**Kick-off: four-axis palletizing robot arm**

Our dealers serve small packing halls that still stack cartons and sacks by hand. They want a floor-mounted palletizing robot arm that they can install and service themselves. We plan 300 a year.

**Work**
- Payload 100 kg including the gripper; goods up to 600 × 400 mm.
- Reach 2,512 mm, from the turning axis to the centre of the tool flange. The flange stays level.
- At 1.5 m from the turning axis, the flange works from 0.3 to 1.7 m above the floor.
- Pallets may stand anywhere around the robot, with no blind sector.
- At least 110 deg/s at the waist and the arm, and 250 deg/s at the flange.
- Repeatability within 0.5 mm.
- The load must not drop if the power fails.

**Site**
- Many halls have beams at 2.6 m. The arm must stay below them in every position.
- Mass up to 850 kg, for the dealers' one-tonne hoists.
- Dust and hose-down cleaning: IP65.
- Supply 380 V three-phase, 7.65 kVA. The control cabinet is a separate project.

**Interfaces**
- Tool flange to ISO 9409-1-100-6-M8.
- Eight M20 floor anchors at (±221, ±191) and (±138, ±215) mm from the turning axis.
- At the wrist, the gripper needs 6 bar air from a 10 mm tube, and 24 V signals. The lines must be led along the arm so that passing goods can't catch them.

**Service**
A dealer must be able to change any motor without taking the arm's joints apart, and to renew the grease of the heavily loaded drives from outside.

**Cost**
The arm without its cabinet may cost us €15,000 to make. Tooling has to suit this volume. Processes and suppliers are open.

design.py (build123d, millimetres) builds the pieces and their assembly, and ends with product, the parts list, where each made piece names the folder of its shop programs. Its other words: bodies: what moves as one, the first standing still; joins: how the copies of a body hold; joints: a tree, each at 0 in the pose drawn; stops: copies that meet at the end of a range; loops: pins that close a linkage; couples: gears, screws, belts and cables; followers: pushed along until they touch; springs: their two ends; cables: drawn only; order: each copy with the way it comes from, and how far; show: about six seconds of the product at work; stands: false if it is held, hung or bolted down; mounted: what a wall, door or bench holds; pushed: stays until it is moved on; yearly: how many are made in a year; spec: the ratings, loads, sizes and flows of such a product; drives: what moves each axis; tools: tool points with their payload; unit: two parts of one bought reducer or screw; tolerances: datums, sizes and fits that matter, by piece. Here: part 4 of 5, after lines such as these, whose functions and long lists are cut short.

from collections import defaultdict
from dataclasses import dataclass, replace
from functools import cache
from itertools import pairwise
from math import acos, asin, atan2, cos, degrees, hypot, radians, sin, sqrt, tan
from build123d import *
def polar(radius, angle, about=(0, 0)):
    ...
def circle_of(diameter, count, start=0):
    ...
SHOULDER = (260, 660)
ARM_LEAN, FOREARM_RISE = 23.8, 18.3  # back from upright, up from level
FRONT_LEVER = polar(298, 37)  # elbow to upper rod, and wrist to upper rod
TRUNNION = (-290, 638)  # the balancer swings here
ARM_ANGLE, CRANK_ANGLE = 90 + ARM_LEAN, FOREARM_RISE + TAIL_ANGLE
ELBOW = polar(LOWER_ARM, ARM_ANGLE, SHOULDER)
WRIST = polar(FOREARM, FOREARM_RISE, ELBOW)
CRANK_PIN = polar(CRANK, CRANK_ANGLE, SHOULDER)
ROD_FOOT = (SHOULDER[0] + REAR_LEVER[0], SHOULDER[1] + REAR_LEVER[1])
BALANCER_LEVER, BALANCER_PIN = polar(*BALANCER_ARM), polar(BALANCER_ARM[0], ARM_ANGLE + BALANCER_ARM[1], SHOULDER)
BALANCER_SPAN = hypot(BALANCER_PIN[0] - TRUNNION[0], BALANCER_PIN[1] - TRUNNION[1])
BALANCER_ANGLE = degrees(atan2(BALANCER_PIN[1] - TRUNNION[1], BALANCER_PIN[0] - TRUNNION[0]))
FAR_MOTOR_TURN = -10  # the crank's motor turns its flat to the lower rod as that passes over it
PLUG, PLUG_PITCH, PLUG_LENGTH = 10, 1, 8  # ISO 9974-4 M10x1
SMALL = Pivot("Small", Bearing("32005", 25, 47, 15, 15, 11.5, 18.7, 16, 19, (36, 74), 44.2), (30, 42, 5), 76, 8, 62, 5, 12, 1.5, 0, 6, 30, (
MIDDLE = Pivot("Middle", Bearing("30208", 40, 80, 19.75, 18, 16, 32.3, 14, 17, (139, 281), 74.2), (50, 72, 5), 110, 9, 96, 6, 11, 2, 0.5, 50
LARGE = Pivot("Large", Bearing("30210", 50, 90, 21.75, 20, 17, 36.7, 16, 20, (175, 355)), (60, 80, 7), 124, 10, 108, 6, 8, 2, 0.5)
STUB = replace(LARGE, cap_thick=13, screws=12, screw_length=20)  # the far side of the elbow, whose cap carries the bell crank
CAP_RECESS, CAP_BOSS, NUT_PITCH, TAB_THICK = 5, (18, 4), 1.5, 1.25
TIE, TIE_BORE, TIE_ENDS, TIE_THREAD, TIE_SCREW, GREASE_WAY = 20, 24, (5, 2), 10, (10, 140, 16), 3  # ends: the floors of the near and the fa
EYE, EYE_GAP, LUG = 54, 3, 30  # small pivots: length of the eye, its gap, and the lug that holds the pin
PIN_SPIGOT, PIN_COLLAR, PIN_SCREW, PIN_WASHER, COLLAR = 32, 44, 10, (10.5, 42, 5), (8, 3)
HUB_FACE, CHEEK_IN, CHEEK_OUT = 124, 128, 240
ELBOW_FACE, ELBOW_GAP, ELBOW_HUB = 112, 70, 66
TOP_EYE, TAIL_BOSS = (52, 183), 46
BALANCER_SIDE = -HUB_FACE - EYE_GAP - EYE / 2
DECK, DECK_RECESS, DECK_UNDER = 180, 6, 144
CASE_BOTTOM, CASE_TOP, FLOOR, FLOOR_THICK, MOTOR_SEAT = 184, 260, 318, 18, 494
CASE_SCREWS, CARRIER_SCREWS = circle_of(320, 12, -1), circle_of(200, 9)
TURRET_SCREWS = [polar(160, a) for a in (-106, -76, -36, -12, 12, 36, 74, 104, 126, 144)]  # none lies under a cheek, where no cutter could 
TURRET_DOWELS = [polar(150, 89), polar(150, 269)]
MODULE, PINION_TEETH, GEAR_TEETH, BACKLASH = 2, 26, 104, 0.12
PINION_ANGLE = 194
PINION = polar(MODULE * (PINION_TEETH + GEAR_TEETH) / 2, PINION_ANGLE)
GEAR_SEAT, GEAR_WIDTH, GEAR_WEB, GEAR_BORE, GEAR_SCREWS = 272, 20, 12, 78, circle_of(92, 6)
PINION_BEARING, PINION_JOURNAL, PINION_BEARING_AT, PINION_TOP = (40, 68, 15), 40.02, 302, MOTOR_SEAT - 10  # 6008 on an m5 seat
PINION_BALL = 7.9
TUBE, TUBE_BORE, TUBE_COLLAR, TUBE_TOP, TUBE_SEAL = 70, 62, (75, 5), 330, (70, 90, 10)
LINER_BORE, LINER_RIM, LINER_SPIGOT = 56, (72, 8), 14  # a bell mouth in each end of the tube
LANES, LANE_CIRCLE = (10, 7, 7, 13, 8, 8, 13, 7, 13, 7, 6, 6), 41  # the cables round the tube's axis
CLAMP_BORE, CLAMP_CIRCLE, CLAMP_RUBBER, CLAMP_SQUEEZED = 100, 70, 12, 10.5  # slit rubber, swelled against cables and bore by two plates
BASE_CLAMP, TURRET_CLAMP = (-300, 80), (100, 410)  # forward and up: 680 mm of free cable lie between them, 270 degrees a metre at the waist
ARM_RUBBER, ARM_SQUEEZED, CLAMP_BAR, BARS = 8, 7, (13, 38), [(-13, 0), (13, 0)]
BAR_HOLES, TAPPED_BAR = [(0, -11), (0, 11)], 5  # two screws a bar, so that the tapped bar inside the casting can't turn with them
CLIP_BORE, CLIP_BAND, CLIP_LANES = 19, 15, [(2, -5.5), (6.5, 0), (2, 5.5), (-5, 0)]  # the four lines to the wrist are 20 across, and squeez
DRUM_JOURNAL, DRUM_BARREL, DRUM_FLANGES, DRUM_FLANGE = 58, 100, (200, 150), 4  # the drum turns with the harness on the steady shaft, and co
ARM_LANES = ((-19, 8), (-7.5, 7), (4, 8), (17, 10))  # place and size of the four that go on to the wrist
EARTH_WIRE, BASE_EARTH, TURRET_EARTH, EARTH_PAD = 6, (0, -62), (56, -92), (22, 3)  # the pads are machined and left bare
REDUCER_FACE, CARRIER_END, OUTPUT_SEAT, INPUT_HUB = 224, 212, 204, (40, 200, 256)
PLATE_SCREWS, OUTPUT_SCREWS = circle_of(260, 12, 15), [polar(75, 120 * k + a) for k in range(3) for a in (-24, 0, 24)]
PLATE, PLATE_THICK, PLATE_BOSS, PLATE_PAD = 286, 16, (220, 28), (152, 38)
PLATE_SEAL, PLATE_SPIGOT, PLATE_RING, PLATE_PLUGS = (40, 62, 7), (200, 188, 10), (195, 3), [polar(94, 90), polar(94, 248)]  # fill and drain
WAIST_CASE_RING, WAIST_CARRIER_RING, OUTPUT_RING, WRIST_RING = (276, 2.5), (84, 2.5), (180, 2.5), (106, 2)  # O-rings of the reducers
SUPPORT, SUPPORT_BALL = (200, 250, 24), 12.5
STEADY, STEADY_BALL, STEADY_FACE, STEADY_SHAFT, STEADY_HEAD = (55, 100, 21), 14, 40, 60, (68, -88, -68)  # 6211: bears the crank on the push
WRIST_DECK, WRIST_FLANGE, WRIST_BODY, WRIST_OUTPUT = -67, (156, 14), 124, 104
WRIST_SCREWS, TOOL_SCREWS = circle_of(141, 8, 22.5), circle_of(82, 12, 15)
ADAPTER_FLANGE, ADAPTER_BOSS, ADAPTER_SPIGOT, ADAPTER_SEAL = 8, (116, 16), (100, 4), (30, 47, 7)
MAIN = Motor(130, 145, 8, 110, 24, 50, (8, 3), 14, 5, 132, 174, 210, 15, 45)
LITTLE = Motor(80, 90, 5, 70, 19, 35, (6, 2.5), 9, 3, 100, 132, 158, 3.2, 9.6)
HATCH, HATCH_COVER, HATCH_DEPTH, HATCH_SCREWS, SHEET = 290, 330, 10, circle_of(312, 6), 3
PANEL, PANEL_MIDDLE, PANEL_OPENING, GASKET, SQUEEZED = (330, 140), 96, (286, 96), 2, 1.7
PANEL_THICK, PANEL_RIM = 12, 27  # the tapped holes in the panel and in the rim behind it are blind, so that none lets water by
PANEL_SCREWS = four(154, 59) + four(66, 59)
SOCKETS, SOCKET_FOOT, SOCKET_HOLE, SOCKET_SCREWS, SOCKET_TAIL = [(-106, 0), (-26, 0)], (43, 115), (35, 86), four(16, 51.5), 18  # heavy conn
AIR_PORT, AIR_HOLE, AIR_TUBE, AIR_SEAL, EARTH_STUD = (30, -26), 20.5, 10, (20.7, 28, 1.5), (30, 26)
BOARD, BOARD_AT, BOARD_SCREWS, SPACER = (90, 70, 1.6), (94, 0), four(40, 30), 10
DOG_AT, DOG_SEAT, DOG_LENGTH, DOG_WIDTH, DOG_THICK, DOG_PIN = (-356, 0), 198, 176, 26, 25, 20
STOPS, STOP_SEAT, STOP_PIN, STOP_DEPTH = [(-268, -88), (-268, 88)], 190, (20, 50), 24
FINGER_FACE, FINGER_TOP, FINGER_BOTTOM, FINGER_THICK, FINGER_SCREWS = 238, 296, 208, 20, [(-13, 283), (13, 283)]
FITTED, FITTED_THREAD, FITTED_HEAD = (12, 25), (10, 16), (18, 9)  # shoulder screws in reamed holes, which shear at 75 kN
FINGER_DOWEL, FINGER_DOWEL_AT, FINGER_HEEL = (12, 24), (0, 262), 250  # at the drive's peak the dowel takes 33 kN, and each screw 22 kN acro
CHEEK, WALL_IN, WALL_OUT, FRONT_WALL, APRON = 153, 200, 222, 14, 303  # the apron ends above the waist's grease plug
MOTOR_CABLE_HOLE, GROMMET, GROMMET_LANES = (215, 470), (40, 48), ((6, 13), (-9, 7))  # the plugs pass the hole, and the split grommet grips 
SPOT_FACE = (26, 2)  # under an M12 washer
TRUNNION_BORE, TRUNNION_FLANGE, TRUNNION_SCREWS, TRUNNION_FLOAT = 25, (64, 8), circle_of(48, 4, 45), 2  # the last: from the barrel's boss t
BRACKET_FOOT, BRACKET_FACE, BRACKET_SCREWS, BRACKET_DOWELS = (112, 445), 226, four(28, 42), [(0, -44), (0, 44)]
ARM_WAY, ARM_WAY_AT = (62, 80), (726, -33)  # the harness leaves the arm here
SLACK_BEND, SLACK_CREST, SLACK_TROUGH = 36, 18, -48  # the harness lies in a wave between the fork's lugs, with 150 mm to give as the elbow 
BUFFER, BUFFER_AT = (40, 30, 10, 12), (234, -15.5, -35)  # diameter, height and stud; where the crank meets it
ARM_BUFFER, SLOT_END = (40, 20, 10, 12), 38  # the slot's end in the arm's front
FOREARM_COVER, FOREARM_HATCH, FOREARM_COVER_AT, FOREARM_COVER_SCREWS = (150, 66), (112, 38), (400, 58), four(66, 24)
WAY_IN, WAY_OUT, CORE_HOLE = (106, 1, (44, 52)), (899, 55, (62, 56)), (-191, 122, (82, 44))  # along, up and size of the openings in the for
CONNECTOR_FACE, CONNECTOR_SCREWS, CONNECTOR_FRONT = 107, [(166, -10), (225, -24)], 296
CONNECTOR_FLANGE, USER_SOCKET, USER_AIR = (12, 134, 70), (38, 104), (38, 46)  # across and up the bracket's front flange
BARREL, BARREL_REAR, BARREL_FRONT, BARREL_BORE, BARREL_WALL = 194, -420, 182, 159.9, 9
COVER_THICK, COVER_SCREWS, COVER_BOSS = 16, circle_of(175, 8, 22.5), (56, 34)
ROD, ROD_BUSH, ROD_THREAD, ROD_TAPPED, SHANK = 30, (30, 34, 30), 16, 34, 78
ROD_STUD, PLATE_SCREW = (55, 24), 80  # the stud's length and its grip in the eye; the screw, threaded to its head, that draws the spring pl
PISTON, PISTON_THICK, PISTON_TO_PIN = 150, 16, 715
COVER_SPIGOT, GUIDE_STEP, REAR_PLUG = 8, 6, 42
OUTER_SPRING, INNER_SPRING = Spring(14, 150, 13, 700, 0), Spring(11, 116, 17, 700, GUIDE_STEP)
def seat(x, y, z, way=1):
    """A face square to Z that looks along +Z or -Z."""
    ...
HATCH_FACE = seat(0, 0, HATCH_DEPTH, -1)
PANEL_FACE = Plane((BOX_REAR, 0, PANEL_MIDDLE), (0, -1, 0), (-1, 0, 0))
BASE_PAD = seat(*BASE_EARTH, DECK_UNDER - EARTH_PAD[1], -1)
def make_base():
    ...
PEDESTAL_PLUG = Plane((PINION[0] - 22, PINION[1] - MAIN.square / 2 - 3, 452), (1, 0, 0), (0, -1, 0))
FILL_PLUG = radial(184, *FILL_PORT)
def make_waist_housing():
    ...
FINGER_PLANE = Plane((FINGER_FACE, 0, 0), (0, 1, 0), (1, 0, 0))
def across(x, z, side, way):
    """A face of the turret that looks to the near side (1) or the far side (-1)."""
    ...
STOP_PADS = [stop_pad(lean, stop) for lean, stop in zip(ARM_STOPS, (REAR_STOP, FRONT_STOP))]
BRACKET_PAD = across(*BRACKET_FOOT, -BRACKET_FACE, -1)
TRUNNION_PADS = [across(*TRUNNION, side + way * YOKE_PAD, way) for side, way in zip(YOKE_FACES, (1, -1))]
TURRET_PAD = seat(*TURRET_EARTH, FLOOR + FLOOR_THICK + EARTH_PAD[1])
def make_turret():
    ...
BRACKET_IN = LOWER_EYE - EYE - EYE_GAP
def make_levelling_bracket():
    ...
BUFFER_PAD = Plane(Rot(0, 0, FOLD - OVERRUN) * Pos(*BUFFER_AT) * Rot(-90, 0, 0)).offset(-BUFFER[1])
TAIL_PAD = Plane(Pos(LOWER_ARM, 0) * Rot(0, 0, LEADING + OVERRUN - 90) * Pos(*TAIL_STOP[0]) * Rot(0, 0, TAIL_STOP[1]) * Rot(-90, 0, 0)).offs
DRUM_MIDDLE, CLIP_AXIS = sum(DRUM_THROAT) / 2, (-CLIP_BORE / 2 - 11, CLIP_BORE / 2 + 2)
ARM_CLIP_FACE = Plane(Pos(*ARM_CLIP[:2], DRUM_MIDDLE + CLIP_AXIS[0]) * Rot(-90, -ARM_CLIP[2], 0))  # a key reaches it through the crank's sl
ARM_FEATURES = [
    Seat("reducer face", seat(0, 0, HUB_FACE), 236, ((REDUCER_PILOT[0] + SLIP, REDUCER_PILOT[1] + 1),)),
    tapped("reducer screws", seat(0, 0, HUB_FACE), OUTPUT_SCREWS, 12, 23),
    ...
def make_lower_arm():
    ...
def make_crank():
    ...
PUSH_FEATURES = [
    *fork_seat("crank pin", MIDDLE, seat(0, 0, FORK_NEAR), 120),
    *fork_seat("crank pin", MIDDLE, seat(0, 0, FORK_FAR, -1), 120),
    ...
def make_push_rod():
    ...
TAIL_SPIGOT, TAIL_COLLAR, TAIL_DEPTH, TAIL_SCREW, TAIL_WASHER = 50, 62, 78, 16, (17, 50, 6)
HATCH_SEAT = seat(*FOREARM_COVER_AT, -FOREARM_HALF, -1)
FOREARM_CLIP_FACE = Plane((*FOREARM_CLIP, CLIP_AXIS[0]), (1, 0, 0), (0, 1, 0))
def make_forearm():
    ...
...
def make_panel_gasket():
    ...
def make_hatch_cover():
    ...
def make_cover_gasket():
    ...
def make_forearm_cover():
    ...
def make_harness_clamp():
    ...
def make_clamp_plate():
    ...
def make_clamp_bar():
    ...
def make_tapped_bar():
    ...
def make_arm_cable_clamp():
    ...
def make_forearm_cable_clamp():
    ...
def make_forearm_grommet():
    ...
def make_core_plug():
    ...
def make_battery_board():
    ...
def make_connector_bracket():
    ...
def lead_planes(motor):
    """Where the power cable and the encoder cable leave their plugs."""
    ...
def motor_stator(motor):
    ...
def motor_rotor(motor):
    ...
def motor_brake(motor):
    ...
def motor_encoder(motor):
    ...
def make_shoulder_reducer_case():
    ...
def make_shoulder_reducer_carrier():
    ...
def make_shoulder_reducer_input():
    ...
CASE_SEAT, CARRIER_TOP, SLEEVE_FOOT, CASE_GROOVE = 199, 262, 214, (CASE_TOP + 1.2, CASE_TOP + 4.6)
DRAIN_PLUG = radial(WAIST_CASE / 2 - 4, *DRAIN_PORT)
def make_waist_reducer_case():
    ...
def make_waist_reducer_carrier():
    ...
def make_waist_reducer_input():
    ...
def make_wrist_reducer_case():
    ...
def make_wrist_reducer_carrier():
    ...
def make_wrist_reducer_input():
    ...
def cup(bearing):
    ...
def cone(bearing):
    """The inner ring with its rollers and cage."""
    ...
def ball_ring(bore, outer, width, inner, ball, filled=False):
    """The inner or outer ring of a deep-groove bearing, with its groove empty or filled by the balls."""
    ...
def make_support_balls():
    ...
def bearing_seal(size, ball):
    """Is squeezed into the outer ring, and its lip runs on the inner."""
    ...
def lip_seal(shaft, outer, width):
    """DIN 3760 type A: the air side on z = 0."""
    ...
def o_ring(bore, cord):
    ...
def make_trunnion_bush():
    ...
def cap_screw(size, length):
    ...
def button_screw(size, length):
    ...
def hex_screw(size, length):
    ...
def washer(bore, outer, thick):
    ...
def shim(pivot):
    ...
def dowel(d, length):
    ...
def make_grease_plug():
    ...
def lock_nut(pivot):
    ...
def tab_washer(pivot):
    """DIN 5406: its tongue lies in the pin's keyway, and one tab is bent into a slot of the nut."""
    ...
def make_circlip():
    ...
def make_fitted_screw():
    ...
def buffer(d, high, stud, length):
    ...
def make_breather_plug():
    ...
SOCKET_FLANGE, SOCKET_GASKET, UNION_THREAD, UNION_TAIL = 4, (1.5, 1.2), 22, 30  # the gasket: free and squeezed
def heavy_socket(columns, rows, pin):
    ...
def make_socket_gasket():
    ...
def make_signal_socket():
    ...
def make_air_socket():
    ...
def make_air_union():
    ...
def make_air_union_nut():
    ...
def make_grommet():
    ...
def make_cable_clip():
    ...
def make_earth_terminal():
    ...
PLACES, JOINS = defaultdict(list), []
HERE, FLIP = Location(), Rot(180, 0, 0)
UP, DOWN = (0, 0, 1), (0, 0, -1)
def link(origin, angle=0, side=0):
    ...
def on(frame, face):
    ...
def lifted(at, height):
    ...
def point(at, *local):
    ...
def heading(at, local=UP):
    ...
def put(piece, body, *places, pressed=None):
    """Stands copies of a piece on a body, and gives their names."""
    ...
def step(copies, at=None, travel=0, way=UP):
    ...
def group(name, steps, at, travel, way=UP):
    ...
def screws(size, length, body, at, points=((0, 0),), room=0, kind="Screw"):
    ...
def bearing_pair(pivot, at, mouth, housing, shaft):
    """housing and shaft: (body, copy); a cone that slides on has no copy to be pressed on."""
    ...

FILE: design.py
def close(pivot, mouth, body, piece=None):
    """A cap with its shim, O-ring and screws, and the grease plug of a plain cap."""
    lid = put(piece or f"{pivot.size} cap", body, mouth)
    parts = [step(lid), step(put(f"{pivot.size} O-ring", body, lifted(mouth, -pivot.groove_depth)), mouth, pivot.spigot + 2, DOWN)]
    if pivot is LARGE:
        parts.append(step(put("Elbow tie", body, lifted(mouth, -ELBOW_FACE)), mouth, TIE_THREAD + 5, DOWN))
    steps = [step(put(f"{pivot.size} shim", body, lifted(mouth, -pivot.spigot)), mouth, pivot.spigot + 12)] if pivot.shim else []
    steps += group(lid[0].lower(), parts, mouth, (2 * ELBOW_FACE if pivot is LARGE else pivot.spigot) + 10)
    steps.append(screws(pivot.screw, pivot.screw_length, body, lifted(mouth, pivot.cap_thick - pivot.screw), circle_of(pivot.circle, pivot.screws), pivot.screw))
    if pivot is STUB:
        steps.append(screws(*TIE_SCREW[:2], body, lifted(mouth, TIE_SCREW_SEAT), room=20))
    else:
        steps.append(step(put("Grease plug", body, lifted(mouth, pivot.cap_thick + CAP_BOSS[1])), mouth, PLUG_LENGTH + 2))
    return steps


def lug(pivot, mouth, housing, shaft):
    """The seal and the bearing in one lug of a fork."""
    floor = pivot.seal_floor(pivot.fork_shoulder)
    seal = put(f"{pivot.size} seal", housing[0], lifted(mouth, -floor), pressed=housing[1])
    return [step(seal, mouth, floor + 5), bearing_pair(pivot, lifted(mouth, -pivot.spigot) * FLIP, mouth, housing, shaft)]


def eye(pivot, mouth, housing, shaft, keyway=0):
    """An eye on its pin: seal, inner bearing, sleeve and spacer, outer bearing, tab washer, nut and cap. keyway: its angle in the mouth."""
    outer_back, floor, nut_seat = -pivot.spigot - pivot.bearing.cup, pivot.seal_floor(pivot.shoulder), lifted(mouth, -pivot.nut_seat) * Rot(0, 0, keyway)
    return [step(put(f"{pivot.size} seal", housing[0], lifted(mouth, -floor), pressed=housing[1]), mouth, floor + 10),
            bearing_pair(pivot, lifted(mouth, outer_back - pivot.sleeve) * FLIP, mouth, housing, shaft),
            step(put(f"{pivot.size} sleeve", housing[0], lifted(mouth, outer_back - pivot.sleeve)), mouth, pivot.cups_end),
            step(put(f"{pivot.size} cone spacer", shaft[0], lifted(mouth, outer_back - (pivot.sleeve + pivot.between_cones) / 2)), mouth, pivot.cups_end),
            bearing_pair(pivot, lifted(mouth, outer_back), mouth, housing, (shaft[0], None)),
            step(put(f"{pivot.size} tab washer", shaft[0], nut_seat), mouth, 15),
            step(put(f"{pivot.size} lock nut", shaft[0], lifted(nut_seat, TAB_THICK)), mouth, 15),
            *close(pivot, mouth, housing[0])]


def rod_pin(mouth, holder):
    """A pin for the eye with that mouth, pressed into its lug and drawn home by a screw."""
    at = lifted(mouth, -EYE - EYE_GAP)
    back, copy = lifted(at, -LUG) * FLIP, put("Rod pin", holder[0], at, pressed=holder[1])
    return (holder[0], copy), [step(copy, at, LUG + 5), step(put("Pin washer", holder[0], back), back, 25), screws(PIN_SCREW, 25, holder[0], lifted(back, PIN_WASHER[2]), room=20)]


def motor(size, at, body, rotor, turn=HERE):
    return put(f"{size} motor stator", body, at) + put(f"{size} motor rotor", rotor, at * turn) + put(f"{size} motor brake", body, at) + put(f"{size} motor encoder", body, at)


def face_ring(piece, size, body, face):
    """The O-ring in a reducer's face."""
    return step(put(piece, body, lifted(face, 0.4 * size[1])), face, 10, DOWN)


def earth(body, at, length=12):
    """The toothed washer bites into the bare pad, under the lug."""
    return [step(put("Toothed washer", body, at), at, 10), step(put("Earth terminal", body, lifted(at, 0.7)), at, 10), screws(6, length, body, lifted(at, 1.7))]


def cable_clamp(piece, holder, at, way, travel, *further):
    """Slit rubber between two plates or two pairs of bars, whose screws swell it against the cables and its opening. way, travel, further: its way out."""
    body, rubber = holder[0], put(piece, holder[0], at, pressed=holder[1])
    thick, squeezed = (CLAMP_RUBBER, CLAMP_SQUEEZED) if piece == "Harness clamp" else (ARM_RUBBER, ARM_SQUEEZED)
    inside, outside = lifted(at, (thick - squeezed) / 2) * FLIP, lifted(at, (thick + squeezed) / 2)
    if piece == "Harness clamp":
        nut = lifted(inside, SHEET)
        steps = [step(rubber), step(put("Clamp plate", body, nut * FLIP), inside, 10), step(put("Clamp plate", body, outside), outside, 10),
                 screws(8, 30, body, lifted(outside, SHEET)), step(put("Nut M8", body, nut), nut, 20)]
    else:
        steps = [step(rubber), *[step(put(bar, body, *[face * Pos(*p) for p in BARS]), face, 10) for bar, face in (("Tapped bar", inside), ("Clamp bar", outside))],
                 screws(5, 16, body, lifted(outside, SHEET), [(x + u, y + v) for x, y in BARS for u, v in BAR_HOLES])]
    name = rubber[0].lower()
    return [{"group": name, "steps": steps}, {"put": [f"@{name}"], "path": [heading(at, Vector(way) * travel), *further]}]


def cable_clip(body, at):
    return [step(put("Cable clip", body, at), at, 10), screws(6, 12, body, lifted(at, 2))]


def harness_clamp_at(place):
    """Its X points down, so that each lane keeps its side of the bundle through both bends."""
    return Plane((place[0], 0, place[1]), (0, 0, -1), (1, 0, 0)).location


def member(piece, at, body=None):
    body = body or piece.lower()
    return body, put(piece, body, at)


ARM_AT, CRANK_AT, PUSH_AT = link(SHOULDER, ARM_ANGLE), link(SHOULDER, CRANK_ANGLE), link(CRANK_PIN, ARM_ANGLE)
FOREARM_AT, BELL_AT, WRIST_AT = link(ELBOW, FOREARM_RISE), link(ELBOW), link(WRIST)
LOWER_ROD_AT, UPPER_ROD_AT = link(ROD_FOOT, ARM_ANGLE), link((ELBOW[0] + FRONT_LEVER[0], ELBOW[1] + FRONT_LEVER[1]), FOREARM_RISE)
BRACKET_AT, BARREL_AT, EYE_AT = link(BRACKET_FOOT), link(TRUNNION, BALANCER_ANGLE, BALANCER_SIDE), link(BALANCER_PIN, BALANCER_ANGLE, BALANCER_SIDE)
PANEL_AT, DRIVE_AT = lifted(PANEL_FACE.location, SQUEEZED), on(WRIST_AT, WRIST_UNDER)
EARTHS = {"panel": PANEL_AT * Pos(*EARTH_STUD) * FLIP * Rot(0, 0, 90), "base": BASE_PAD.location * Rot(0, 0, 180), "turret": TURRET_PAD.location}
WAIST_MOTOR_AT = Pos(*PINION, MOTOR_SEAT) * Rot(0, 0, -90)
SHOULDER_AT = {"shoulder": link(SHOULDER), "crank": link(SHOULDER, FAR_MOTOR_TURN) * Rot(0, 180, 0)}
SHOULDER_MOTORS = {name: lifted(at, REDUCER_FACE + PLATE_PAD[1]) for name, at in SHOULDER_AT.items()}
WRIST_MOTOR_AT = lifted(DRIVE_AT, MOTOR_FACE) * FLIP * Rot(0, 0, -90)

base, housing, turret = member("Base", HERE), member("Waist housing", HERE, "turret"), member("Turret", HERE)
arm, crank, push_rod = member("Lower arm", ARM_AT), member("Crank", CRANK_AT), member("Push rod", PUSH_AT)
forearm, bell_crank, wrist = member("Forearm", FOREARM_AT), member("Bell crank", BELL_AT), member("Wrist", WRIST_AT)
lower_rod, upper_rod = member("Lower rod", LOWER_ROD_AT), member("Upper rod", UPPER_ROD_AT)
bracket = member("Levelling bracket", BRACKET_AT, "turret")
barrel, rod_eye = member("Balancer barrel", BARREL_AT), member("Balancer eye", EYE_AT, "balancer rod")


def turret_dowels():
    """Pressed in on the bench, so that the force doesn't go through the waist's bearings."""
    finger, pad = FINGER_PLANE.location, BRACKET_PAD.location
    return [step(turret[1]), step(put("Finger dowel", "turret", finger * Pos(*FINGER_DOWEL_AT, -FINGER_DOWEL[1] / 2), pressed=turret[1]), finger, 15),
            step(put("Dowel", "turret", *[pad * Pos(*p, -19.5) for p in BRACKET_DOWELS], pressed=turret[1]), pad, 25)]


def waist_steps():
    geared, under, hatch = Rot(0, 0, PINION_ANGLE), seat(0, 0, DECK_UNDER + 1, -1).location, HATCH_FACE.location
    reducer = put("Waist reducer case", "turret", HERE) + put("Waist reducer carrier", "base", HERE) + put("Waist reducer input", "centre gear", geared)
    seal = step(put("Tube seal", "turret", Pos(0, 0, FLOOR - 1) * FLIP, pressed=housing[1]), HERE, 15)
    gearbox = [step(reducer), step(put("Waist case O-ring", "turret", Pos(0, 0, sum(CASE_GROOVE) / 2)), HERE, 25), face_ring("Waist carrier O-ring", WAIST_CARRIER_RING, "base", Pos(0, 0, DECK - DECK_RECESS)),
               step(put("Centre gear", "centre gear", lifted(geared, GEAR_SEAT)), HERE, 15), screws(6, 25, "centre gear", lifted(geared, GEAR_SEAT + GEAR_WEB), GEAR_SCREWS, 8),
               step(housing[1], HERE, 50), seal, *[step(put("Grease plug", "turret", at.location), at.location, 15) for at in (FILL_PLUG, DRAIN_PLUG)],
               screws(12, 80, "turret", seat(0, 0, CASE_SEAT, -1).location, [(x, -y) for x, y in CASE_SCREWS], 15)]
    tube, walls = put("Cable tube", "base", HERE, pressed=base[1]), [across(*MOTOR_CABLE_HOLE, way * WALL_IN, -way).location for way in (1, -1)]
    mouths, floor = (Pos(0, 0, DECK_UNDER) * FLIP, Pos(0, 0, TUBE_TOP)), Pos(0, 0, FLOOR + FLOOR_THICK - SPOT_FACE[1])
    return [step(base[1]), step(tube, HERE, 45), *group("waist gearbox", gearbox, HERE, 165), *[step(put("Tube liner", "base", at, pressed=tube), at, 20) for at in mouths],
            screws(16, 60, "base", under, CARRIER_SCREWS, 150), *earth("base", EARTHS["base"]), *cable_clamp("Harness clamp", base, harness_clamp_at(BASE_CLAMP), UP, 190, [0, 0, -150]),
            step(put("Hatch cover", "base", hatch), hatch, 15), screws(6, 12, "base", lifted(hatch, SHEET), HATCH_SCREWS, 6, "Button screw"),
            step(put("Dowel", "turret", *[Pos(*p, FLOOR - 19.5) for p in TURRET_DOWELS], pressed=housing[1]), HERE, 25),
            *group("dowelled turret", turret_dowels(), HERE, 240), step(put("Hardened washer", "turret", *[floor * Pos(*p) for p in TURRET_SCREWS]), HERE, 10), screws(12, 40, "turret", lifted(floor, 3), TURRET_SCREWS),
            *earth("turret", EARTHS["turret"]), *cable_clamp("Harness clamp", turret, harness_clamp_at(TURRET_CLAMP), UP, 50, [0, 0, 480]),
            *[step(put("Grommet", "turret", at, pressed=turret[1]), at, 30) for at in walls], *[step(put("Arm buffer", "turret", at.location), at.location, 15) for at in STOP_PADS],
            step(put("Grease plug", "turret", PEDESTAL_PLUG.location), PEDESTAL_PLUG.location, 15)]


def shoulder_steps():
    mouth, support = on(EYE_AT, EYE_FEATURES[0].at), lifted(ARM_AT, -HUB_FACE)
    balancer_pin, pinning = rod_pin(mouth, arm)
    rings = put("Support bearing outer ring", "lower arm", support, pressed=arm[1]) + put("Support bearing balls", "lower arm", support) + put("Support bearing inner ring", "crank", support, pressed=crank[1])
    rings += put("Support bearing seal", "lower arm", support, lifted(support, SUPPORT[2]) * FLIP, pressed=rings)
    inner, pads = lifted(ARM_AT, STEADY_FACE), {"Buffer": on(ARM_AT, BUFFER_PAD), "Arm buffer": on(ARM_AT, TAIL_PAD)}
    steady = put("Steady bearing outer ring", "lower arm", inner, pressed=arm[1]) + put("Steady bearing inner ring", "crank", inner)
    steady += put("Steady bearing seal", "lower arm", inner, lifted(inner, STEADY[2]) * FLIP, pressed=steady)
    way = on(ARM_AT, Plane.YZ.offset(ARM_WAY_AT[0])) * Pos(ARM_WAY_AT[1], 0)
    arms = [step(arm[1]), *cable_clamp("Arm cable clamp", arm, way, UP, 35), *[step(put(piece, "lower arm", at), at, 20) for piece, at in pads.items()], step(steady, ARM_AT, 30, DOWN),
            *pinning, step(rod_eye[1], mouth, EYE + 15), *eye(SMALL, mouth, rod_eye, balancer_pin),
            {"put": crank[1], "path": [heading(ARM_AT, (0, 0, 32)), heading(ARM_AT, (-320, 0, 0))]}, step(rings, support, 30, DOWN),
            step(put("Cable drum", "cable drum", ARM_AT), ARM_AT, 280, (-1, 0, 0)), step(put("Steady shaft", "crank", CRANK_AT, pressed=crank[1]), CRANK_AT, 205, DOWN),
            *cable_clip("lower arm", on(ARM_AT, ARM_CLIP_FACE))]
    steps = group("arms", arms, ARM_AT, 380, (1, 0, 0))
    for name, driven, frame in (("shoulder", "lower arm", ARM_AT), ("crank", "crank", CRANK_AT * FLIP)):
        at, seated, rotor = SHOULDER_AT[name], SHOULDER_MOTORS[name], f"{name} rotor"
        plate_at = lifted(at, REDUCER_FACE)
        reducer = [step(put("Shoulder reducer case", "turret", at) + put("Shoulder reducer carrier", driven, frame) + put("Shoulder reducer input", rotor, at)),
                   face_ring("Output O-ring", OUTPUT_RING, driven, lifted(frame, HUB_FACE))]
        plate = put("Motor plate", "turret", plate_at)
        sealed = [step(plate), step(put("Plate O-ring", "turret", lifted(plate_at, sum(PLATE_GROOVE[1:]) / 2)), at, 15, DOWN),
                  step(put("Plate seal", "turret", lifted(seated, -7) * FLIP, pressed=plate), at, 20), step(put("Grease plug", "turret", *[plate_at * Pos(*p, PLATE_BOSS[1] - 2) for p in PLATE_PLUGS]), at, 15)]
        servo = motor("Main", seated, "turret", rotor)
        steps += [*group(f"{name} reducer", reducer, at, 130), screws(12, 100, driven, lifted(frame, OUTPUT_SEAT), OUTPUT_SCREWS, 40), *group(f"{name} plate", sealed, at, 50),
                  screws(10, 45, "turret", lifted(plate_at, PLATE_THICK - 10.5), PLATE_SCREWS, 11), step(servo, at, 55), screws(MAIN.screw, 30, "turret", lifted(seated, MAIN.flange), MAIN.holes, 170)]
    return steps


def waist_motor_steps():
    meshed = Pos(*PINION) * Rot(0, 0, PINION_ANGLE - 180 + 180 / PINION_TEETH)
    shaft, seated = put("Waist pinion", "waist rotor", meshed), lifted(meshed, PINION_BEARING_AT)
    rings = put("Pinion bearing outer ring", "turret", seated) + put("Pinion bearing inner ring", "waist rotor", seated, pressed=shaft)
    servo = motor("Main", WAIST_MOTOR_AT, "turret", "waist rotor", Rot(0, 0, PINION_ANGLE - 90 + 180 / PINION_TEETH))
    drive = [step(shaft), step(rings, HERE, 190), step(put("Circlip", "waist rotor", lifted(meshed, CLIP_AT)), HERE, 175), step(servo, HERE, 50),
             screws(6, 8, "waist rotor", lifted(on(meshed, PINION_SHAFT.features[0].at), 8 - (PINION_NECK - MAIN.shaft) / 2), kind="Set screw")]
    return [*group("waist drive", drive, HERE, 240), screws(MAIN.screw, 30, "turret", lifted(WAIST_MOTOR_AT, MAIN.flange), MAIN.holes, 300)]


def balancer_steps():
    axis = on(BARREL_AT, ALONG)
    mouth, foot = lifted(axis, BARREL_FRONT), lifted(axis, BALANCER_SPAN - PISTON_TO_PIN)
    cover = put("Balancer cover", barrel[0], mouth)
    plunger = [step(put("Balancer rod", rod_eye[0], foot)), step(put("Spring plate", rod_eye[0], foot), axis, 10, DOWN), screws(ROD_THREAD, PLATE_SCREW, rod_eye[0], lifted(foot, -PISTON_THICK) * FLIP, kind="Hex screw"),
               step(put("Rod stud", rod_eye[0], lifted(foot, ROD_LENGTH + ROD_STUD[1] - ROD_STUD[0])), axis, 35)]
    bushes = [on(BARREL_AT, f.at) for f in BARREL_FEATURES[2:4]]
    unit = [step(barrel[1]), *[step(put("Trunnion bush", barrel[0], at, pressed=barrel[1]), at, 25) for at in bushes],
            step(put("Barrel liner", barrel[0], lifted(mouth, -COVER_SPIGOT - 0.5), pressed=barrel[1]), axis, 600), *group("plunger", plunger, axis, 570),
            step(put("Inner spring", barrel[0], lifted(foot, INNER_SPRING.step)), axis, 680), step(put("Outer spring", barrel[0], foot), axis, 680),
            step(put("Spring guide", barrel[0], lifted(mouth, -COVER_SPIGOT)), axis, 400), step(cover, axis, 180), step(put("Rod bush", barrel[0], lifted(mouth, COVER_BOSS[1] - ROD_BUSH[2]), pressed=cover), axis, 155),
            screws(8, 20, barrel[0], lifted(mouth, COVER_THICK - 8.5), COVER_SCREWS, 9),
            step(put("Breather plug", barrel[0], lifted(on(BARREL_AT, BARREL_END), 2.2), pressed=barrel[1]), axis, 18, DOWN)]
    steps = group("balancer", unit, axis, 720, DOWN)
    for at in (pad.location for pad in TRUNNION_PADS):
        steps += [step(put("Trunnion pin", "turret", at), at, 60), screws(6, 20, "turret", lifted(at, TRUNNION_FLANGE[1]), TRUNNION_SCREWS)]
    return steps


def fork(pivots, piece, frame, faces, housing, middle, caps=(None, None)):
    """A shaft pressed through the middle link, and the near and the far lug that it runs in. The caps go on last, so that an anvil backs the shaft while each cone is pressed on."""
    near, far = (on(frame, face) for face in faces)
    centre = lifted(near, -(near.position - far.position).length / 2)
    shaft = (middle[0], put(piece, middle[0], centre, pressed=middle[1]))
    bearings = [s for pivot, mouth in zip(pivots, (near, far)) for s in lug(pivot, mouth, housing, shaft)]
    return [step(shaft[1], near, 230), *bearings, *[s for pivot, mouth, lid in zip(pivots, (near, far), caps) for s in close(pivot, mouth, housing[0], lid)]]


def faces_of(features, name):
    return [f.at for f in features if f.name == name]

def linkage_steps():
    top = on(PUSH_AT, faces_of(PUSH_FEATURES, "tail pin")[0])
    at, cover = lifted(top, TAIL_BOSS - TOP_EYE[1]), on(FOREARM_AT, HATCH_SEAT)
    tail_pin, back = ("forearm", put("Tail pin", "forearm", at, pressed=forearm[1])), lifted(at, -2 * TAIL_BOSS) * FLIP
    way_in, way_out, core_hole = (on(FOREARM_AT, Plane.XZ.offset(-y)) * Pos(x, 0) for x, y, _ in (WAY_IN, WAY_OUT, CORE_HOLE))
    closed = [step(forearm[1]), *cable_clamp("Forearm cable clamp", forearm, way_in, UP, 45),
              *[step(put(piece, "forearm", place, pressed=forearm[1]), place, 35, DOWN) for piece, place in (("Forearm grommet", way_out), ("Core plug", core_hole))]]
    return [*group("closed forearm", closed, ARM_AT, 260, (1, 0, 0)), step(put("Cover gasket", "forearm", cover), cover, 10), step(put("Forearm cover", "forearm", lifted(cover, SQUEEZED)), cover, 10),
            screws(5, 12, "forearm", lifted(cover, SQUEEZED + SHEET), FOREARM_COVER_SCREWS, kind="Button screw"),
            *fork((LARGE, STUB), "Elbow shaft", ARM_AT, faces_of(ARM_FEATURES, "elbow"), arm, forearm, ("Elbow cap", "Bell crank stub")),
            step(push_rod[1], CRANK_AT, 200, (1, 0, 0)),
            *fork((MIDDLE, MIDDLE), "Crank shaft", PUSH_AT, faces_of(PUSH_FEATURES, "crank pin"), push_rod, crank),
            step(tail_pin[1], top, 235), step(put("Tail washer", "forearm", back), back, 10), screws(TAIL_SCREW, 50, "forearm", lifted(back, TAIL_WASHER[2])),
            *eye(MIDDLE, top, push_rod, tail_pin),
            step(wrist[1], WRIST_AT, 160, (1, 0, 0)),
            *fork((MIDDLE, MIDDLE), "Wrist shaft", WRIST_AT, faces_of(WRIST_FEATURES, "wrist pivot"), wrist, forearm),
            *cable_clip("forearm", on(FOREARM_AT, FOREARM_CLIP_FACE)), *cable_clip("wrist", on(WRIST_AT, CLIP_FACE))]


def levelling_steps():
    rear, ear = on(UPPER_ROD_AT, UPPER_ROD_FEATURES[0].at), on(WRIST_AT, faces_of(WRIST_FEATURES, "ear")[0])
    foot, head = (on(LOWER_ROD_AT, f.at) for f in LOWER_ROD_FEATURES[::2])
    hub, pad = on(BELL_AT, BELL_FEATURES[0].at), BRACKET_AT * Pos(0, 0, BRACKET_IN - LUG + SPOT_FACE[1]) * FLIP
    (rear_pin, a), (head_pin, b), (ear_pin, c), (foot_pin, d) = rod_pin(rear, bell_crank), rod_pin(head, bell_crank), rod_pin(ear, upper_rod), rod_pin(foot, bracket)
    lever = [step(bell_crank[1]), *a, *b, step(upper_rod[1], rear, EYE + 15), *c, *eye(SMALL, rear, upper_rod, rear_pin)]
    return [*group("bell crank", lever, hub, 140), *eye(MIDDLE, hub, bell_crank, ("lower arm", ["Bell crank stub-1"]), -ARM_ANGLE), *eye(SMALL, ear, wrist, ear_pin),
            step(lower_rod[1], head, EYE + 15), *eye(SMALL, head, lower_rod, head_pin),
            *group("bracket", [step(bracket[1]), *d], pad, 90), step(put("Washer M12", "turret", *[pad * Pos(*p) for p in BRACKET_SCREWS]), pad, 10),
            screws(12, 130, "turret", lifted(pad, 2.5), BRACKET_SCREWS), *eye(SMALL, foot, lower_rod, foot_pin)]


def flange_steps():
    adapter, gear = put("Wrist adapter", "wrist", DRIVE_AT), put("Wrist reducer input", "flange rotor", DRIVE_AT * Rot(0, 0, 90))
    servo = motor("Wrist", WRIST_MOTOR_AT, "wrist", "flange rotor")
    reducer = [step(put("Wrist reducer case", "wrist", DRIVE_AT) + put("Wrist reducer carrier", "flange", DRIVE_AT) + gear), face_ring("Wrist O-ring", WRIST_RING, "wrist", lifted(DRIVE_AT, ADAPTER_FLANGE))]
    drive = [step(adapter), step(put("Adapter seal", "wrist", lifted(DRIVE_AT, MOTOR_FACE + 5), pressed=adapter), DRIVE_AT, 15, DOWN), step(servo, WRIST_MOTOR_AT, 40),
             screws(LITTLE.screw, 20, "wrist", lifted(WRIST_MOTOR_AT, LITTLE.flange), LITTLE.holes, 125),
             *group("wrist reducer", reducer, DRIVE_AT, 40)]
    front, face = on(WRIST_AT, BRACKET_FRONT), lifted(WRIST_AT, CONNECTOR_FACE + SHEET)
    signal, air = front * Pos(*USER_SOCKET), front * Pos(*USER_AIR)
    sockets = [step(put("Connector bracket", "wrist", WRIST_AT)), step(put("Signal socket", "wrist", signal), front, 15), screws(3, 6, "wrist", lifted(signal, 3), ROUND_FIXINGS, 16),
               step(put("Air socket", "wrist", air), front, 15), screws(3, 6, "wrist", lifted(air, 3), AIR_FIXINGS, 20)]
    return [*group("wrist drive", drive, DRIVE_AT, 235), screws(6, 40, "wrist", lifted(DRIVE_AT, ADAPTER_FLANGE + WRIST_FLANGE[1]), WRIST_SCREWS, 40),
            step(put("Tool flange", "flange", DRIVE_AT), DRIVE_AT, 10), screws(8, 25, "flange", lifted(DRIVE_AT, TOOL_SEAT), TOOL_SCREWS, 15),
            *group("user sockets", sockets, WRIST_AT, 80), screws(6, 12, "wrist", face, CONNECTOR_SCREWS, kind="Button screw")]


def base_steps():
    dog, outside, inside = Pos(*DOG_AT, DOG_SEAT), lifted(PANEL_AT, PANEL_THICK), PANEL_AT * FLIP
    seated, board = lifted(outside, SOCKET_GASKET[1]), PANEL_AT * Pos(*BOARD_AT, -SPACER) * FLIP
    panel = [step(put("Connector panel", "base", PANEL_AT)), step(put("Socket gasket", "base", *[outside * Pos(*p) for p in SOCKETS]), outside, 10),
             *[step(put(piece, "base", seated * Pos(*p)), outside, 22) for piece, p in zip(("Power socket", "Encoder socket"), SOCKETS)],
             screws(4, 10, "base", lifted(seated, SOCKET_FLANGE), SOCKET_FIXINGS, 25),
             step(put("Union seal", "base", outside * Pos(*AIR_PORT)), outside, 10), step(put("Air union", "base", outside * Pos(*AIR_PORT, AIR_SEAL[2])), outside, 32),
             step(put("Air union nut", "base", PANEL_AT * Pos(*AIR_PORT) * FLIP), inside, 26), *earth("base", EARTHS["panel"], 8),
             step(put("Spacer", "base", *[PANEL_AT * Pos(*p) * FLIP for p in BOARD_POSTS]), inside, 10),
             step(put("Battery board", "base", board), inside, 10), screws(3, 16, "base", lifted(board, BOARD[2]), BOARD_SCREWS, kind="Button screw")]
    finger = FINGER_PLANE.location
    return [step(put("Stop dog", "dog", dog), HERE, 10), step(put("Dog pin", "base", dog, pressed=base[1]), HERE, 50),
            step(put("Stop pin", "base", *[Pos(*p, STOP_SEAT - STOP_DEPTH + 0.5) for p in STOPS], pressed=base[1]), HERE, 30),
            step(put("Stop finger", "turret", finger), finger, 15), step(put("Fitted screw", "turret", *[finger * Pos(*p, FINGER_THICK - FITTED_HEAD[1] - 0.5) for p in FINGER_SCREWS]), finger, 55),
            step(put("Panel gasket", "base", PANEL_FACE.location), outside, 10), *group("panel", panel, outside, 40), screws(6, 25, "base", outside, PANEL_SCREWS)]


ORDER = [*waist_steps(), *shoulder_steps(), *linkage_steps(), *balancer_steps(), *waist_motor_steps(), *levelling_steps(), *flange_steps(), *base_steps()]


# ================================================================ harness
def via(body, at, place, direction):
    return [body, point(at, *place), heading(at, Vector(*direction).normalized())]


def through_clamp(body, place, lane):
    return [via(body, harness_clamp_at(place), (*circle_of(CLAMP_CIRCLE, len(LANES))[lane], z), UP) for z in (-6, CLAMP_RUBBER + 6)]


def from_panel(lane, start):
    """From the panel through the base's clamp, up the waist tube and through the turret's clamp."""
    x, y = circle_of(LANE_CIRCLE, len(LANES))[lane]
    return [via("base", PANEL_AT, start, DOWN), *through_clamp("base", BASE_CLAMP, lane), via("base", HERE, (-70, y, 66 - x), (1, 0, 0)),
            via("base", HERE, (x, y, DECK_UNDER - LINER_RIM[1]), UP), via("turret", HERE, (x, y, TUBE_TOP + LINER_RIM[1]), UP), *through_clamp("turret", TURRET_CLAMP, lane)]


def into(body, at, size, lead):
    return [via(body, on(at, lead_planes(size)[lead]), (0, 0, 0), DOWN)]


def to_waist_motor(lead):
    out = 14 * lead
    return [via("turret", HERE, (172 - out, -62, 440 - out), (0, -1, 0)), via("turret", HERE, (110, -112 - out, 410), (-1, 0, -0.2)), via("turret", HERE, (-130, -112 - out, 375 + 3 * out), (-1, 0, 0.3 * lead)), via("turret", HERE, (-208, -78 - out, 440 + out / 2), (-0.35, 0.45, 0.8)),
            via("turret", HERE, (-256 - out, -40, 540 + 60 * lead), (-0.1, 0.1, 1)), *into("turret", WAIST_MOTOR_AT, MAIN, lead)]


def to_shoulder_motor(name, lead):
    side, z = (-1 if name == "shoulder" else 1), MOTOR_CABLE_HOLE[1]
    x = MOTOR_CABLE_HOLE[0] + GROMMET_LANES[lead][0]
    bend = via("turret", HERE, (x - 16, -96, 410 + 14 * lead), (0.4, -0.85, 0.3)) if side < 0 else via("turret", HERE, (163 + 4 * lead, 98, 418 - 14 * lead), (0.2, 1, 0.3))  # behind the buffers' ribs
    return [bend, via("turret", HERE, (x, side * (WALL_IN - 8), z), (0, side, 0)),
            via("turret", HERE, (x, side * (WALL_OUT + 20), z), (0, side, 0)), *into("turret", SHOULDER_MOTORS[name], MAIN, lead)]


def to_wrist(lane):
    """From a loop in the turret, which gives the 160 mm that axis 2 winds on to the drum, inside both arms, through the wave at the elbow and over the wrist's pivot, in one of four lanes."""
    o, (x, y), (aside, out) = ARM_LANES[lane][0], ARM_WAY_AT, CLIP_LANES[lane]
    across_at, wound = DRUM_MIDDLE - aside, DRUM_BARREL / 2 + CLIP_BORE / 2 + 1 + out
    clipped = lambda body, at: [via(body, at, (k, CLIP_AXIS[0] + aside, CLIP_AXIS[1] + out), (1, 0, 0)) for k in (-CLIP_BAND / 2, CLIP_BAND / 2)]
    round_about = lambda body, at, centre, radius, angle, way, side=across_at: via(body, at, (*polar(radius, angle, centre), side), (*polar(1, angle + way * 90), 0))
    wave = [(y + SLACK_BEND, (-45, 0), 1), (SLACK_CREST, (180, 135, 90, 45, 0), -1), (SLACK_TROUGH, (180, 220, 260), 1)]
    slack = [round_about("lower arm", ARM_AT, (x + ARM_RUBBER + 4 + 2 * k * SLACK_BEND, centre), SLACK_BEND, angle, way, o) for k, (centre, angles, way) in enumerate(wave) for angle in angles]
    return [*[round_about("turret", link((0, 0)), (232, 448), 50 - out, angle, 1) for angle in (-85, 0, 70)], *[round_about("turret", link((0, 0)), centre, wound, angle, -1) for centre, angle in (((250, 562), 215), (SHOULDER, 195))],
            round_about("lower arm", ARM_AT, (0, 0), wound, 45, -1), *clipped("lower arm", on(ARM_AT, ARM_CLIP_FACE)),
            via("lower arm", ARM_AT, (420, -70, o), (1, 0, 0)), *[via("lower arm", ARM_AT, (x + k, y, o), (1, 0, 0)) for k in (-4, ARM_RUBBER + 4)], *slack,
            *[via("forearm", FOREARM_AT, (WAY_IN[0], WAY_IN[1] - k, o), (0, 1, 0)) for k in (ARM_RUBBER + 4, -4)], via("forearm", FOREARM_AT, (200, 68, o), (1, 0, 0)),
            via("forearm", FOREARM_AT, (800, 16, o), (1, 0, 0)), via("forearm", FOREARM_AT, (WAY_OUT[0], WAY_OUT[1] - ARM_RUBBER / 2, o), (0.8, 0.6, 0)), *clipped("forearm", on(FOREARM_AT, FOREARM_CLIP_FACE)),
            via("wrist", WRIST_AT, (0, 66 + out, 8 - aside), (1, -0.1, 0)), via("wrist", WRIST_AT, (62 + out, 26 + out / 2, 18 - aside), (0.5, -0.85, 0.1)),
            *clipped("wrist", on(WRIST_AT, CLIP_FACE)), via("wrist", WRIST_AT, (178, -18 - o, 64), (0.6, 0.5, 0.6))]


def to_socket(at):
    return [via("wrist", WRIST_AT, (205, at[1] / 2 + 5, 84), (0.8, 0.6, 0)), via("wrist", on(WRIST_AT, BRACKET_FRONT), (*at, -12), UP)]


def pin_of(socket, y):
    return SOCKETS[socket][0], SOCKETS[socket][1] + y, PANEL_THICK + SOCKET_GASKET[1] - SOCKET_TAIL


def cable(d, *legs, finish="black rubber"):
    return {"d": d, "finish": finish, "through": [p for leg in legs for p in leg]}


def earth_wire(name, *legs):
    lug = via("turret" if name == "turret" else "base", EARTHS[name], (26, 0, 4.1), (-1, 0, 0))
    return cable(EARTH_WIRE, *legs, [lug], finish="#6a9a2c plastic")


POWER, ENCODER = 0, 1
HARNESS = [
    cable(LANES[6], from_panel(6, pin_of(POWER, 6)), to_waist_motor(POWER)),
    cable(LANES[7], from_panel(7, pin_of(ENCODER, 8)), to_waist_motor(ENCODER)),
    cable(LANES[8], from_panel(8, pin_of(POWER, 20)), to_shoulder_motor("shoulder", POWER)),
    cable(LANES[9], from_panel(9, pin_of(ENCODER, 20)), to_shoulder_motor("shoulder", ENCODER)),
    cable(LANES[3], from_panel(3, pin_of(POWER, -26)), to_shoulder_motor("crank", POWER)),
    cable(LANES[2], from_panel(2, pin_of(ENCODER, -28)), to_shoulder_motor("crank", ENCODER)),
    cable(LANES[4], from_panel(4, pin_of(POWER, -10)), to_wrist(0), into("wrist", WRIST_MOTOR_AT, LITTLE, POWER)),
    cable(LANES[1], from_panel(1, pin_of(ENCODER, -16)), to_wrist(1), into("wrist", WRIST_MOTOR_AT, LITTLE, ENCODER)),
    cable(LANES[5], from_panel(5, pin_of(ENCODER, -4)), to_wrist(2), to_socket(USER_SOCKET)),
    cable(LANES[0], from_panel(0, (*AIR_PORT, PANEL_THICK + AIR_SEAL[2] - UNION_TAIL)), to_wrist(3), to_socket(USER_AIR), finish="black plastic"),
    cable(5, [via("base", PANEL_AT, (BOARD_AT[0] - 36, BOARD_AT[1], -16), DOWN), via("base", PANEL_AT, (16, 14, -56), (-1, 0.3, 0)), via("base", PANEL_AT, pin_of(ENCODER, 33), UP)]),
    earth_wire("panel", [via("base", PANEL_AT, pin_of(POWER, 38), DOWN), via("base", PANEL_AT, (-10, -14, -40), (1, -0.3, 0))]),
    earth_wire("base", [via("base", PANEL_AT, pin_of(POWER, -37), DOWN)], through_clamp("base", BASE_CLAMP, 11), [via("base", HERE, (-150, BASE_EARTH[1], 100), (1, 0, 0.3))]),
    earth_wire("turret", from_panel(10, pin_of(POWER, 31)), [via("turret", HERE, (140, -58, 372), (-0.2, -0.8, -0.5))]),
]


if __name__ == "__main__":
    assembly = Compound(children=[
        *[at * make_base() for at in PLACES["Base"]],  # Base
        *[at * make_waist_housing() for at in PLACES["Waist housing"]],  # Waist housing
        *[at * make_turret() for at in PLACES["Turret"]],  # Turret
        *[at * make_lower_arm() for at in PLACES["Lower arm"]],  # Lower arm
        *[at * make_crank() for at in PLACES["Crank"]],  # Crank
        *[at * make_push_rod() for at in PLACES["Push rod"]],  # Push rod
        *[at * make_forearm() for at in PLACES["Forearm"]],  # Forearm
        *[at * make_bell_crank() for at in PLACES["Bell crank"]],  # Bell crank
        *[at * make_wrist() for at in PLACES["Wrist"]],  # Wrist
        *[at * make_lower_rod() for at in PLACES["Lower rod"]],  # Lower rod
        *[at * make_upper_rod() for at in PLACES["Upper rod"]],  # Upper rod
        *[at * make_levelling_bracket() for at in PLACES["Levelling bracket"]],  # Levelling bracket
        *[at * make_balancer_barrel() for at in PLACES["Balancer barrel"]],  # Balancer barrel
        *[at * make_balancer_eye() for at in PLACES["Balancer eye"]],  # Balancer eye
        *[at * make_waist_reducer_case() for at in PLACES["Waist reducer case"]],  # Waist reducer case
        *[at * make_waist_reducer_carrier() for at in PLACES["Waist reducer carrier"]],  # Waist reducer carrier
        *[at * make_waist_reducer_input() for at in PLACES["Waist reducer input"]],  # Waist reducer input
        *[at * make_centre_gear() for at in PLACES["Centre gear"]],  # Centre gear
        *[at * make_grease_plug() for at in PLACES["Grease plug"]],  # Grease plug
        *[at * make_cable_tube() for at in PLACES["Cable tube"]],  # Cable tube
        *[at * make_tube_liner() for at in PLACES["Tube liner"]],  # Tube liner
        *[at * make_harness_clamp() for at in PLACES["Harness clamp"]],  # Harness clamp
        *[at * make_clamp_plate() for at in PLACES["Clamp plate"]],  # Clamp plate
        *[at * make_clamp_bar() for at in PLACES["Clamp bar"]],  # Clamp bar
        *[at * make_tapped_bar() for at in PLACES["Tapped bar"]],  # Tapped bar
        *[at * make_cable_clip() for at in PLACES["Cable clip"]],  # Cable clip
        *[at * make_earth_terminal() for at in PLACES["Earth terminal"]],  # Earth terminal
        *[at * make_hatch_cover() for at in PLACES["Hatch cover"]],  # Hatch cover
        *[at * make_grommet() for at in PLACES["Grommet"]],  # Grommet
        *[at * make_rod_pin() for at in PLACES["Rod pin"]],  # Rod pin
        *[at * make_support_balls() for at in PLACES["Support bearing balls"]],  # Support bearing balls
        *[at * make_steady_shaft() for at in PLACES["Steady shaft"]],  # Steady shaft
        *[at * make_cable_drum() for at in PLACES["Cable drum"]],  # Cable drum
        *[at * buffer(*BUFFER) for at in PLACES["Buffer"]],  # Buffer
        *[at * buffer(*ARM_BUFFER) for at in PLACES["Arm buffer"]],  # Arm buffer
        *[at * make_arm_cable_clamp() for at in PLACES["Arm cable clamp"]],  # Arm cable clamp
        *[at * make_small_sleeve() for at in PLACES["Small sleeve"]],  # Small sleeve
        *[at * make_small_cone_spacer() for at in PLACES["Small cone spacer"]],  # Small cone spacer
        *[at * make_small_cap() for at in PLACES["Small cap"]],  # Small cap
        *[at * make_shoulder_reducer_case() for at in PLACES["Shoulder reducer case"]],  # Shoulder reducer case
        *[at * make_shoulder_reducer_carrier() for at in PLACES["Shoulder reducer carrier"]],  # Shoulder reducer carrier
        *[at * make_shoulder_reducer_input() for at in PLACES["Shoulder reducer input"]],  # Shoulder reducer input
        *[at * make_motor_plate() for at in PLACES["Motor plate"]],  # Motor plate
        *[at * make_tail_pin() for at in PLACES["Tail pin"]],  # Tail pin
        *[at * make_forearm_cable_clamp() for at in PLACES["Forearm cable clamp"]],  # Forearm cable clamp
        *[at * make_forearm_grommet() for at in PLACES["Forearm grommet"]],  # Forearm grommet
        *[at * make_core_plug() for at in PLACES["Core plug"]],  # Core plug
        *[at * make_cover_gasket() for at in PLACES["Cover gasket"]],  # Cover gasket
        *[at * make_forearm_cover() for at in PLACES["Forearm cover"]],  # Forearm cover
        *[at * make_elbow_shaft() for at in PLACES["Elbow shaft"]],  # Elbow shaft
        *[at * make_elbow_tie() for at in PLACES["Elbow tie"]],  # Elbow tie
        *[at * make_elbow_cap() for at in PLACES["Elbow cap"]],  # Elbow cap
        *[at * make_bell_crank_stub() for at in PLACES["Bell crank stub"]],  # Bell crank stub
        *[at * make_crank_shaft() for at in PLACES["Crank shaft"]],  # Crank shaft
        *[at * make_middle_cap() for at in PLACES["Middle cap"]],  # Middle cap
        *[at * make_middle_sleeve() for at in PLACES["Middle sleeve"]],  # Middle sleeve
        *[at * make_middle_cone_spacer() for at in PLACES["Middle cone spacer"]],  # Middle cone spacer
        *[at * make_wrist_shaft() for at in PLACES["Wrist shaft"]],  # Wrist shaft
        *[at * make_balancer_cover() for at in PLACES["Balancer cover"]],  # Balancer cover
        *[at * make_balancer_rod() for at in PLACES["Balancer rod"]],  # Balancer rod
        *[at * make_spring_plate() for at in PLACES["Spring plate"]],  # Spring plate
        *[at * make_spring_guide() for at in PLACES["Spring guide"]],  # Spring guide
        *[at * make_barrel_liner() for at in PLACES["Barrel liner"]],  # Barrel liner
        *[at * make_trunnion_bush() for at in PLACES["Trunnion bush"]],  # Trunnion bush
        *[at * make_inner_spring() for at in PLACES["Inner spring"]],  # Inner spring
        *[at * make_outer_spring() for at in PLACES["Outer spring"]],  # Outer spring
        *[at * make_breather_plug() for at in PLACES["Breather plug"]],  # Breather plug
        *[at * make_trunnion_pin() for at in PLACES["Trunnion pin"]],  # Trunnion pin
        *[at * make_waist_pinion() for at in PLACES["Waist pinion"]],  # Waist pinion
        *[at * make_circlip() for at in PLACES["Circlip"]],  # Circlip
        *[at * make_wrist_adapter() for at in PLACES["Wrist adapter"]],  # Wrist adapter
        *[at * make_wrist_reducer_input() for at in PLACES["Wrist reducer input"]],  # Wrist reducer input
        *[at * make_wrist_reducer_case() for at in PLACES["Wrist reducer case"]],  # Wrist reducer case
        *[at * make_wrist_reducer_carrier() for at in PLACES["Wrist reducer carrier"]],  # Wrist reducer carrier
        *[at * make_connector_bracket() for at in PLACES["Connector bracket"]],  # Connector bracket
        *[at * make_signal_socket() for at in PLACES["Signal socket"]],  # Signal socket
        *[at * make_air_socket() for at in PLACES["Air socket"]],  # Air socket
        *[at * make_tool_flange() for at in PLACES["Tool flange"]],  # Tool flange
        *[at * make_connector_panel() for at in PLACES["Connector panel"]],  # Connector panel
        *[at * make_socket_gasket() for at in PLACES["Socket gasket"]],  # Socket gasket
        *[at * make_air_union() for at in PLACES["Air union"]],  # Air union
        *[at * make_air_union_nut() for at in PLACES["Air union nut"]],  # Air union nut
        *[at * make_battery_board() for at in PLACES["Battery board"]],  # Battery board
        *[at * make_stop_dog() for at in PLACES["Stop dog"]],  # Stop dog
        *[at * make_dog_pin() for at in PLACES["Dog pin"]],  # Dog pin
        *[at * make_stop_finger() for at in PLACES["Stop finger"]],  # Stop finger
        *[at * make_fitted_screw() for at in PLACES["Fitted screw"]],  # Fitted screw
        *[at * make_panel_gasket() for at in PLACES["Panel gasket"]],  # Panel gasket
        *[at * lip_seal(*TUBE_SEAL) for at in PLACES["Tube seal"]],  # Tube seal
        *[at * o_ring(*WAIST_CASE_RING) for at in PLACES["Waist case O-ring"]],  # Waist case O-ring
        *[at * o_ring(*WAIST_CARRIER_RING) for at in PLACES["Waist carrier O-ring"]],  # Waist carrier O-ring
        *[at * washer(6.4, 11, 0.7) for at in PLACES["Toothed washer"]],  # Toothed washer
        *[at * dowel(12, 36) for at in PLACES["Dowel"]],  # Dowel
        *[at * washer(*PIN_WASHER) for at in PLACES["Pin washer"]],  # Pin washer
        *[at * ball_ring(*SUPPORT, False, SUPPORT_BALL) for at in PLACES["Support bearing outer ring"]],  # Support bearing outer ring
        *[at * ball_ring(*SUPPORT, True, SUPPORT_BALL) for at in PLACES["Support bearing inner ring"]],  # Support bearing inner ring
        *[at * bearing_seal(SUPPORT, SUPPORT_BALL) for at in PLACES["Support bearing seal"]],  # Support bearing seal
        *[at * ball_ring(*STEADY, False, STEADY_BALL, True) for at in PLACES["Steady bearing outer ring"]],  # Steady bearing outer ring
        *[at * ball_ring(*STEADY, True, STEADY_BALL) for at in PLACES["Steady bearing inner ring"]],  # Steady bearing inner ring
        *[at * bearing_seal(STEADY, STEADY_BALL) for at in PLACES["Steady bearing seal"]],  # Steady bearing seal
        *[at * lip_seal(*SMALL.seal) for at in PLACES["Small seal"]],  # Small seal
        *[at * cup(SMALL.bearing) for at in PLACES["Small bearing cup"]],  # Small bearing cup
        *[at * cone(SMALL.bearing) for at in PLACES["Small bearing cone"]],  # Small bearing cone
        *[at * tab_washer(SMALL) for at in PLACES["Small tab washer"]],  # Small tab washer
        *[at * lock_nut(SMALL) for at in PLACES["Small lock nut"]],  # Small lock nut
        *[at * o_ring(SMALL.groove, SMALL.cord) for at in PLACES["Small O-ring"]],  # Small O-ring
        *[at * o_ring(*OUTPUT_RING) for at in PLACES["Output O-ring"]],  # Output O-ring
        *[at * o_ring(*PLATE_RING) for at in PLACES["Plate O-ring"]],  # Plate O-ring
        *[at * lip_seal(*PLATE_SEAL) for at in PLACES["Plate seal"]],  # Plate seal
        *[at * motor_stator(MAIN) for at in PLACES["Main motor stator"]],  # Main motor stator
        *[at * motor_rotor(MAIN) for at in PLACES["Main motor rotor"]],  # Main motor rotor
        *[at * motor_brake(MAIN) for at in PLACES["Main motor brake"]],  # Main motor brake
        *[at * motor_encoder(MAIN) for at in PLACES["Main motor encoder"]],  # Main motor encoder
        *[at * lip_seal(*LARGE.seal) for at in PLACES["Large seal"]],  # Large seal
        *[at * cup(LARGE.bearing) for at in PLACES["Large bearing cup"]],  # Large bearing cup
        *[at * cone(LARGE.bearing) for at in PLACES["Large bearing cone"]],  # Large bearing cone
        *[at * o_ring(LARGE.groove, LARGE.cord) for at in PLACES["Large O-ring"]],  # Large O-ring
        *[at * shim(LARGE) for at in PLACES["Large shim"]],  # Large shim
        *[at * lip_seal(*MIDDLE.seal) for at in PLACES["Middle seal"]],  # Middle seal
        *[at * cup(MIDDLE.bearing) for at in PLACES["Middle bearing cup"]],  # Middle bearing cup
        *[at * cone(MIDDLE.bearing) for at in PLACES["Middle bearing cone"]],  # Middle bearing cone
        *[at * o_ring(MIDDLE.groove, MIDDLE.cord) for at in PLACES["Middle O-ring"]],  # Middle O-ring
        *[at * shim(MIDDLE) for at in PLACES["Middle shim"]],  # Middle shim
        *[at * washer(*TAIL_WASHER) for at in PLACES["Tail washer"]],  # Tail washer
        *[at * tab_washer(MIDDLE) for at in PLACES["Middle tab washer"]],  # Middle tab washer
        *[at * lock_nut(MIDDLE) for at in PLACES["Middle lock nut"]],  # Middle lock nut
        *[at * washer(ROD_BUSH[0] + 0.04, *ROD_BUSH[1:]) for at in PLACES["Rod bush"]],  # Rod bush
        *[at * ball_ring(*PINION_BEARING, False, PINION_BALL, True) for at in PLACES["Pinion bearing outer ring"]],  # Pinion bearing outer ring
        *[at * ball_ring(*PINION_BEARING, True, PINION_BALL) for at in PLACES["Pinion bearing inner ring"]],  # Pinion bearing inner ring

        *[at * washer(13, 24, 2.5) for at in PLACES["Washer M12"]],  # Washer M12
        *[at * washer(13, 24, 3) for at in PLACES["Hardened washer"]],  # Hardened washer
        *[at * motor_stator(LITTLE) for at in PLACES["Wrist motor stator"]],  # Wrist motor stator
        *[at * motor_rotor(LITTLE) for at in PLACES["Wrist motor rotor"]],  # Wrist motor rotor
        *[at * motor_brake(LITTLE) for at in PLACES["Wrist motor brake"]],  # Wrist motor brake
        *[at * motor_encoder(LITTLE) for at in PLACES["Wrist motor encoder"]],  # Wrist motor encoder
        *[at * o_ring(*WRIST_RING) for at in PLACES["Wrist O-ring"]],  # Wrist O-ring
        *[at * lip_seal(*ADAPTER_SEAL) for at in PLACES["Adapter seal"]],  # Adapter seal
        *[at * heavy_socket(8, 4, 2.5) for at in PLACES["Power socket"]],  # Power socket
        *[at * heavy_socket(12, 6, 1.6) for at in PLACES["Encoder socket"]],  # Encoder socket
        *[at * washer(*AIR_SEAL) for at in PLACES["Union seal"]],  # Union seal
        *[at * washer(3.2, 6, SPACER) for at in PLACES["Spacer"]],  # Spacer
        *[at * dowel(*STOP_PIN) for at in PLACES["Stop pin"]],  # Stop pin
        *[at * dowel(*FINGER_DOWEL) for at in PLACES["Finger dowel"]],  # Finger dowel
        *[at * cap_screw(6, 25) for at in PLACES["Screw M6x25"]],  # Screw M6x25
        *[at * cap_screw(12, 80) for at in PLACES["Screw M12x80"]],  # Screw M12x80
        *[at * cap_screw(16, 60) for at in PLACES["Screw M16x60"]],  # Screw M16x60
        *[at * cap_screw(6, 12) for at in PLACES["Screw M6x12"]],  # Screw M6x12
        *[at * button_screw(6, 12) for at in PLACES["Button screw M6x12"]],  # Button screw M6x12
        *[at * cap_screw(12, 40) for at in PLACES["Screw M12x40"]],  # Screw M12x40
        *[at * cap_screw(10, 25) for at in PLACES["Screw M10x25"]],  # Screw M10x25
        *[at * cap_screw(5, 12) for at in PLACES["Screw M5x12"]],  # Screw M5x12
        *[at * cap_screw(12, 100) for at in PLACES["Screw M12x100"]],  # Screw M12x100
        *[at * cap_screw(10, 45) for at in PLACES["Screw M10x45"]],  # Screw M10x45
        *[at * cap_screw(8, 30) for at in PLACES["Screw M8x30"]],  # Screw M8x30
        *[at * button_screw(5, 12) for at in PLACES["Button screw M5x12"]],  # Button screw M5x12
        *[at * cap_screw(16, 50) for at in PLACES["Screw M16x50"]],  # Screw M16x50
        *[at * hex_screw(16, 80) for at in PLACES["Hex screw M16x80"]],  # Hex screw M16x80
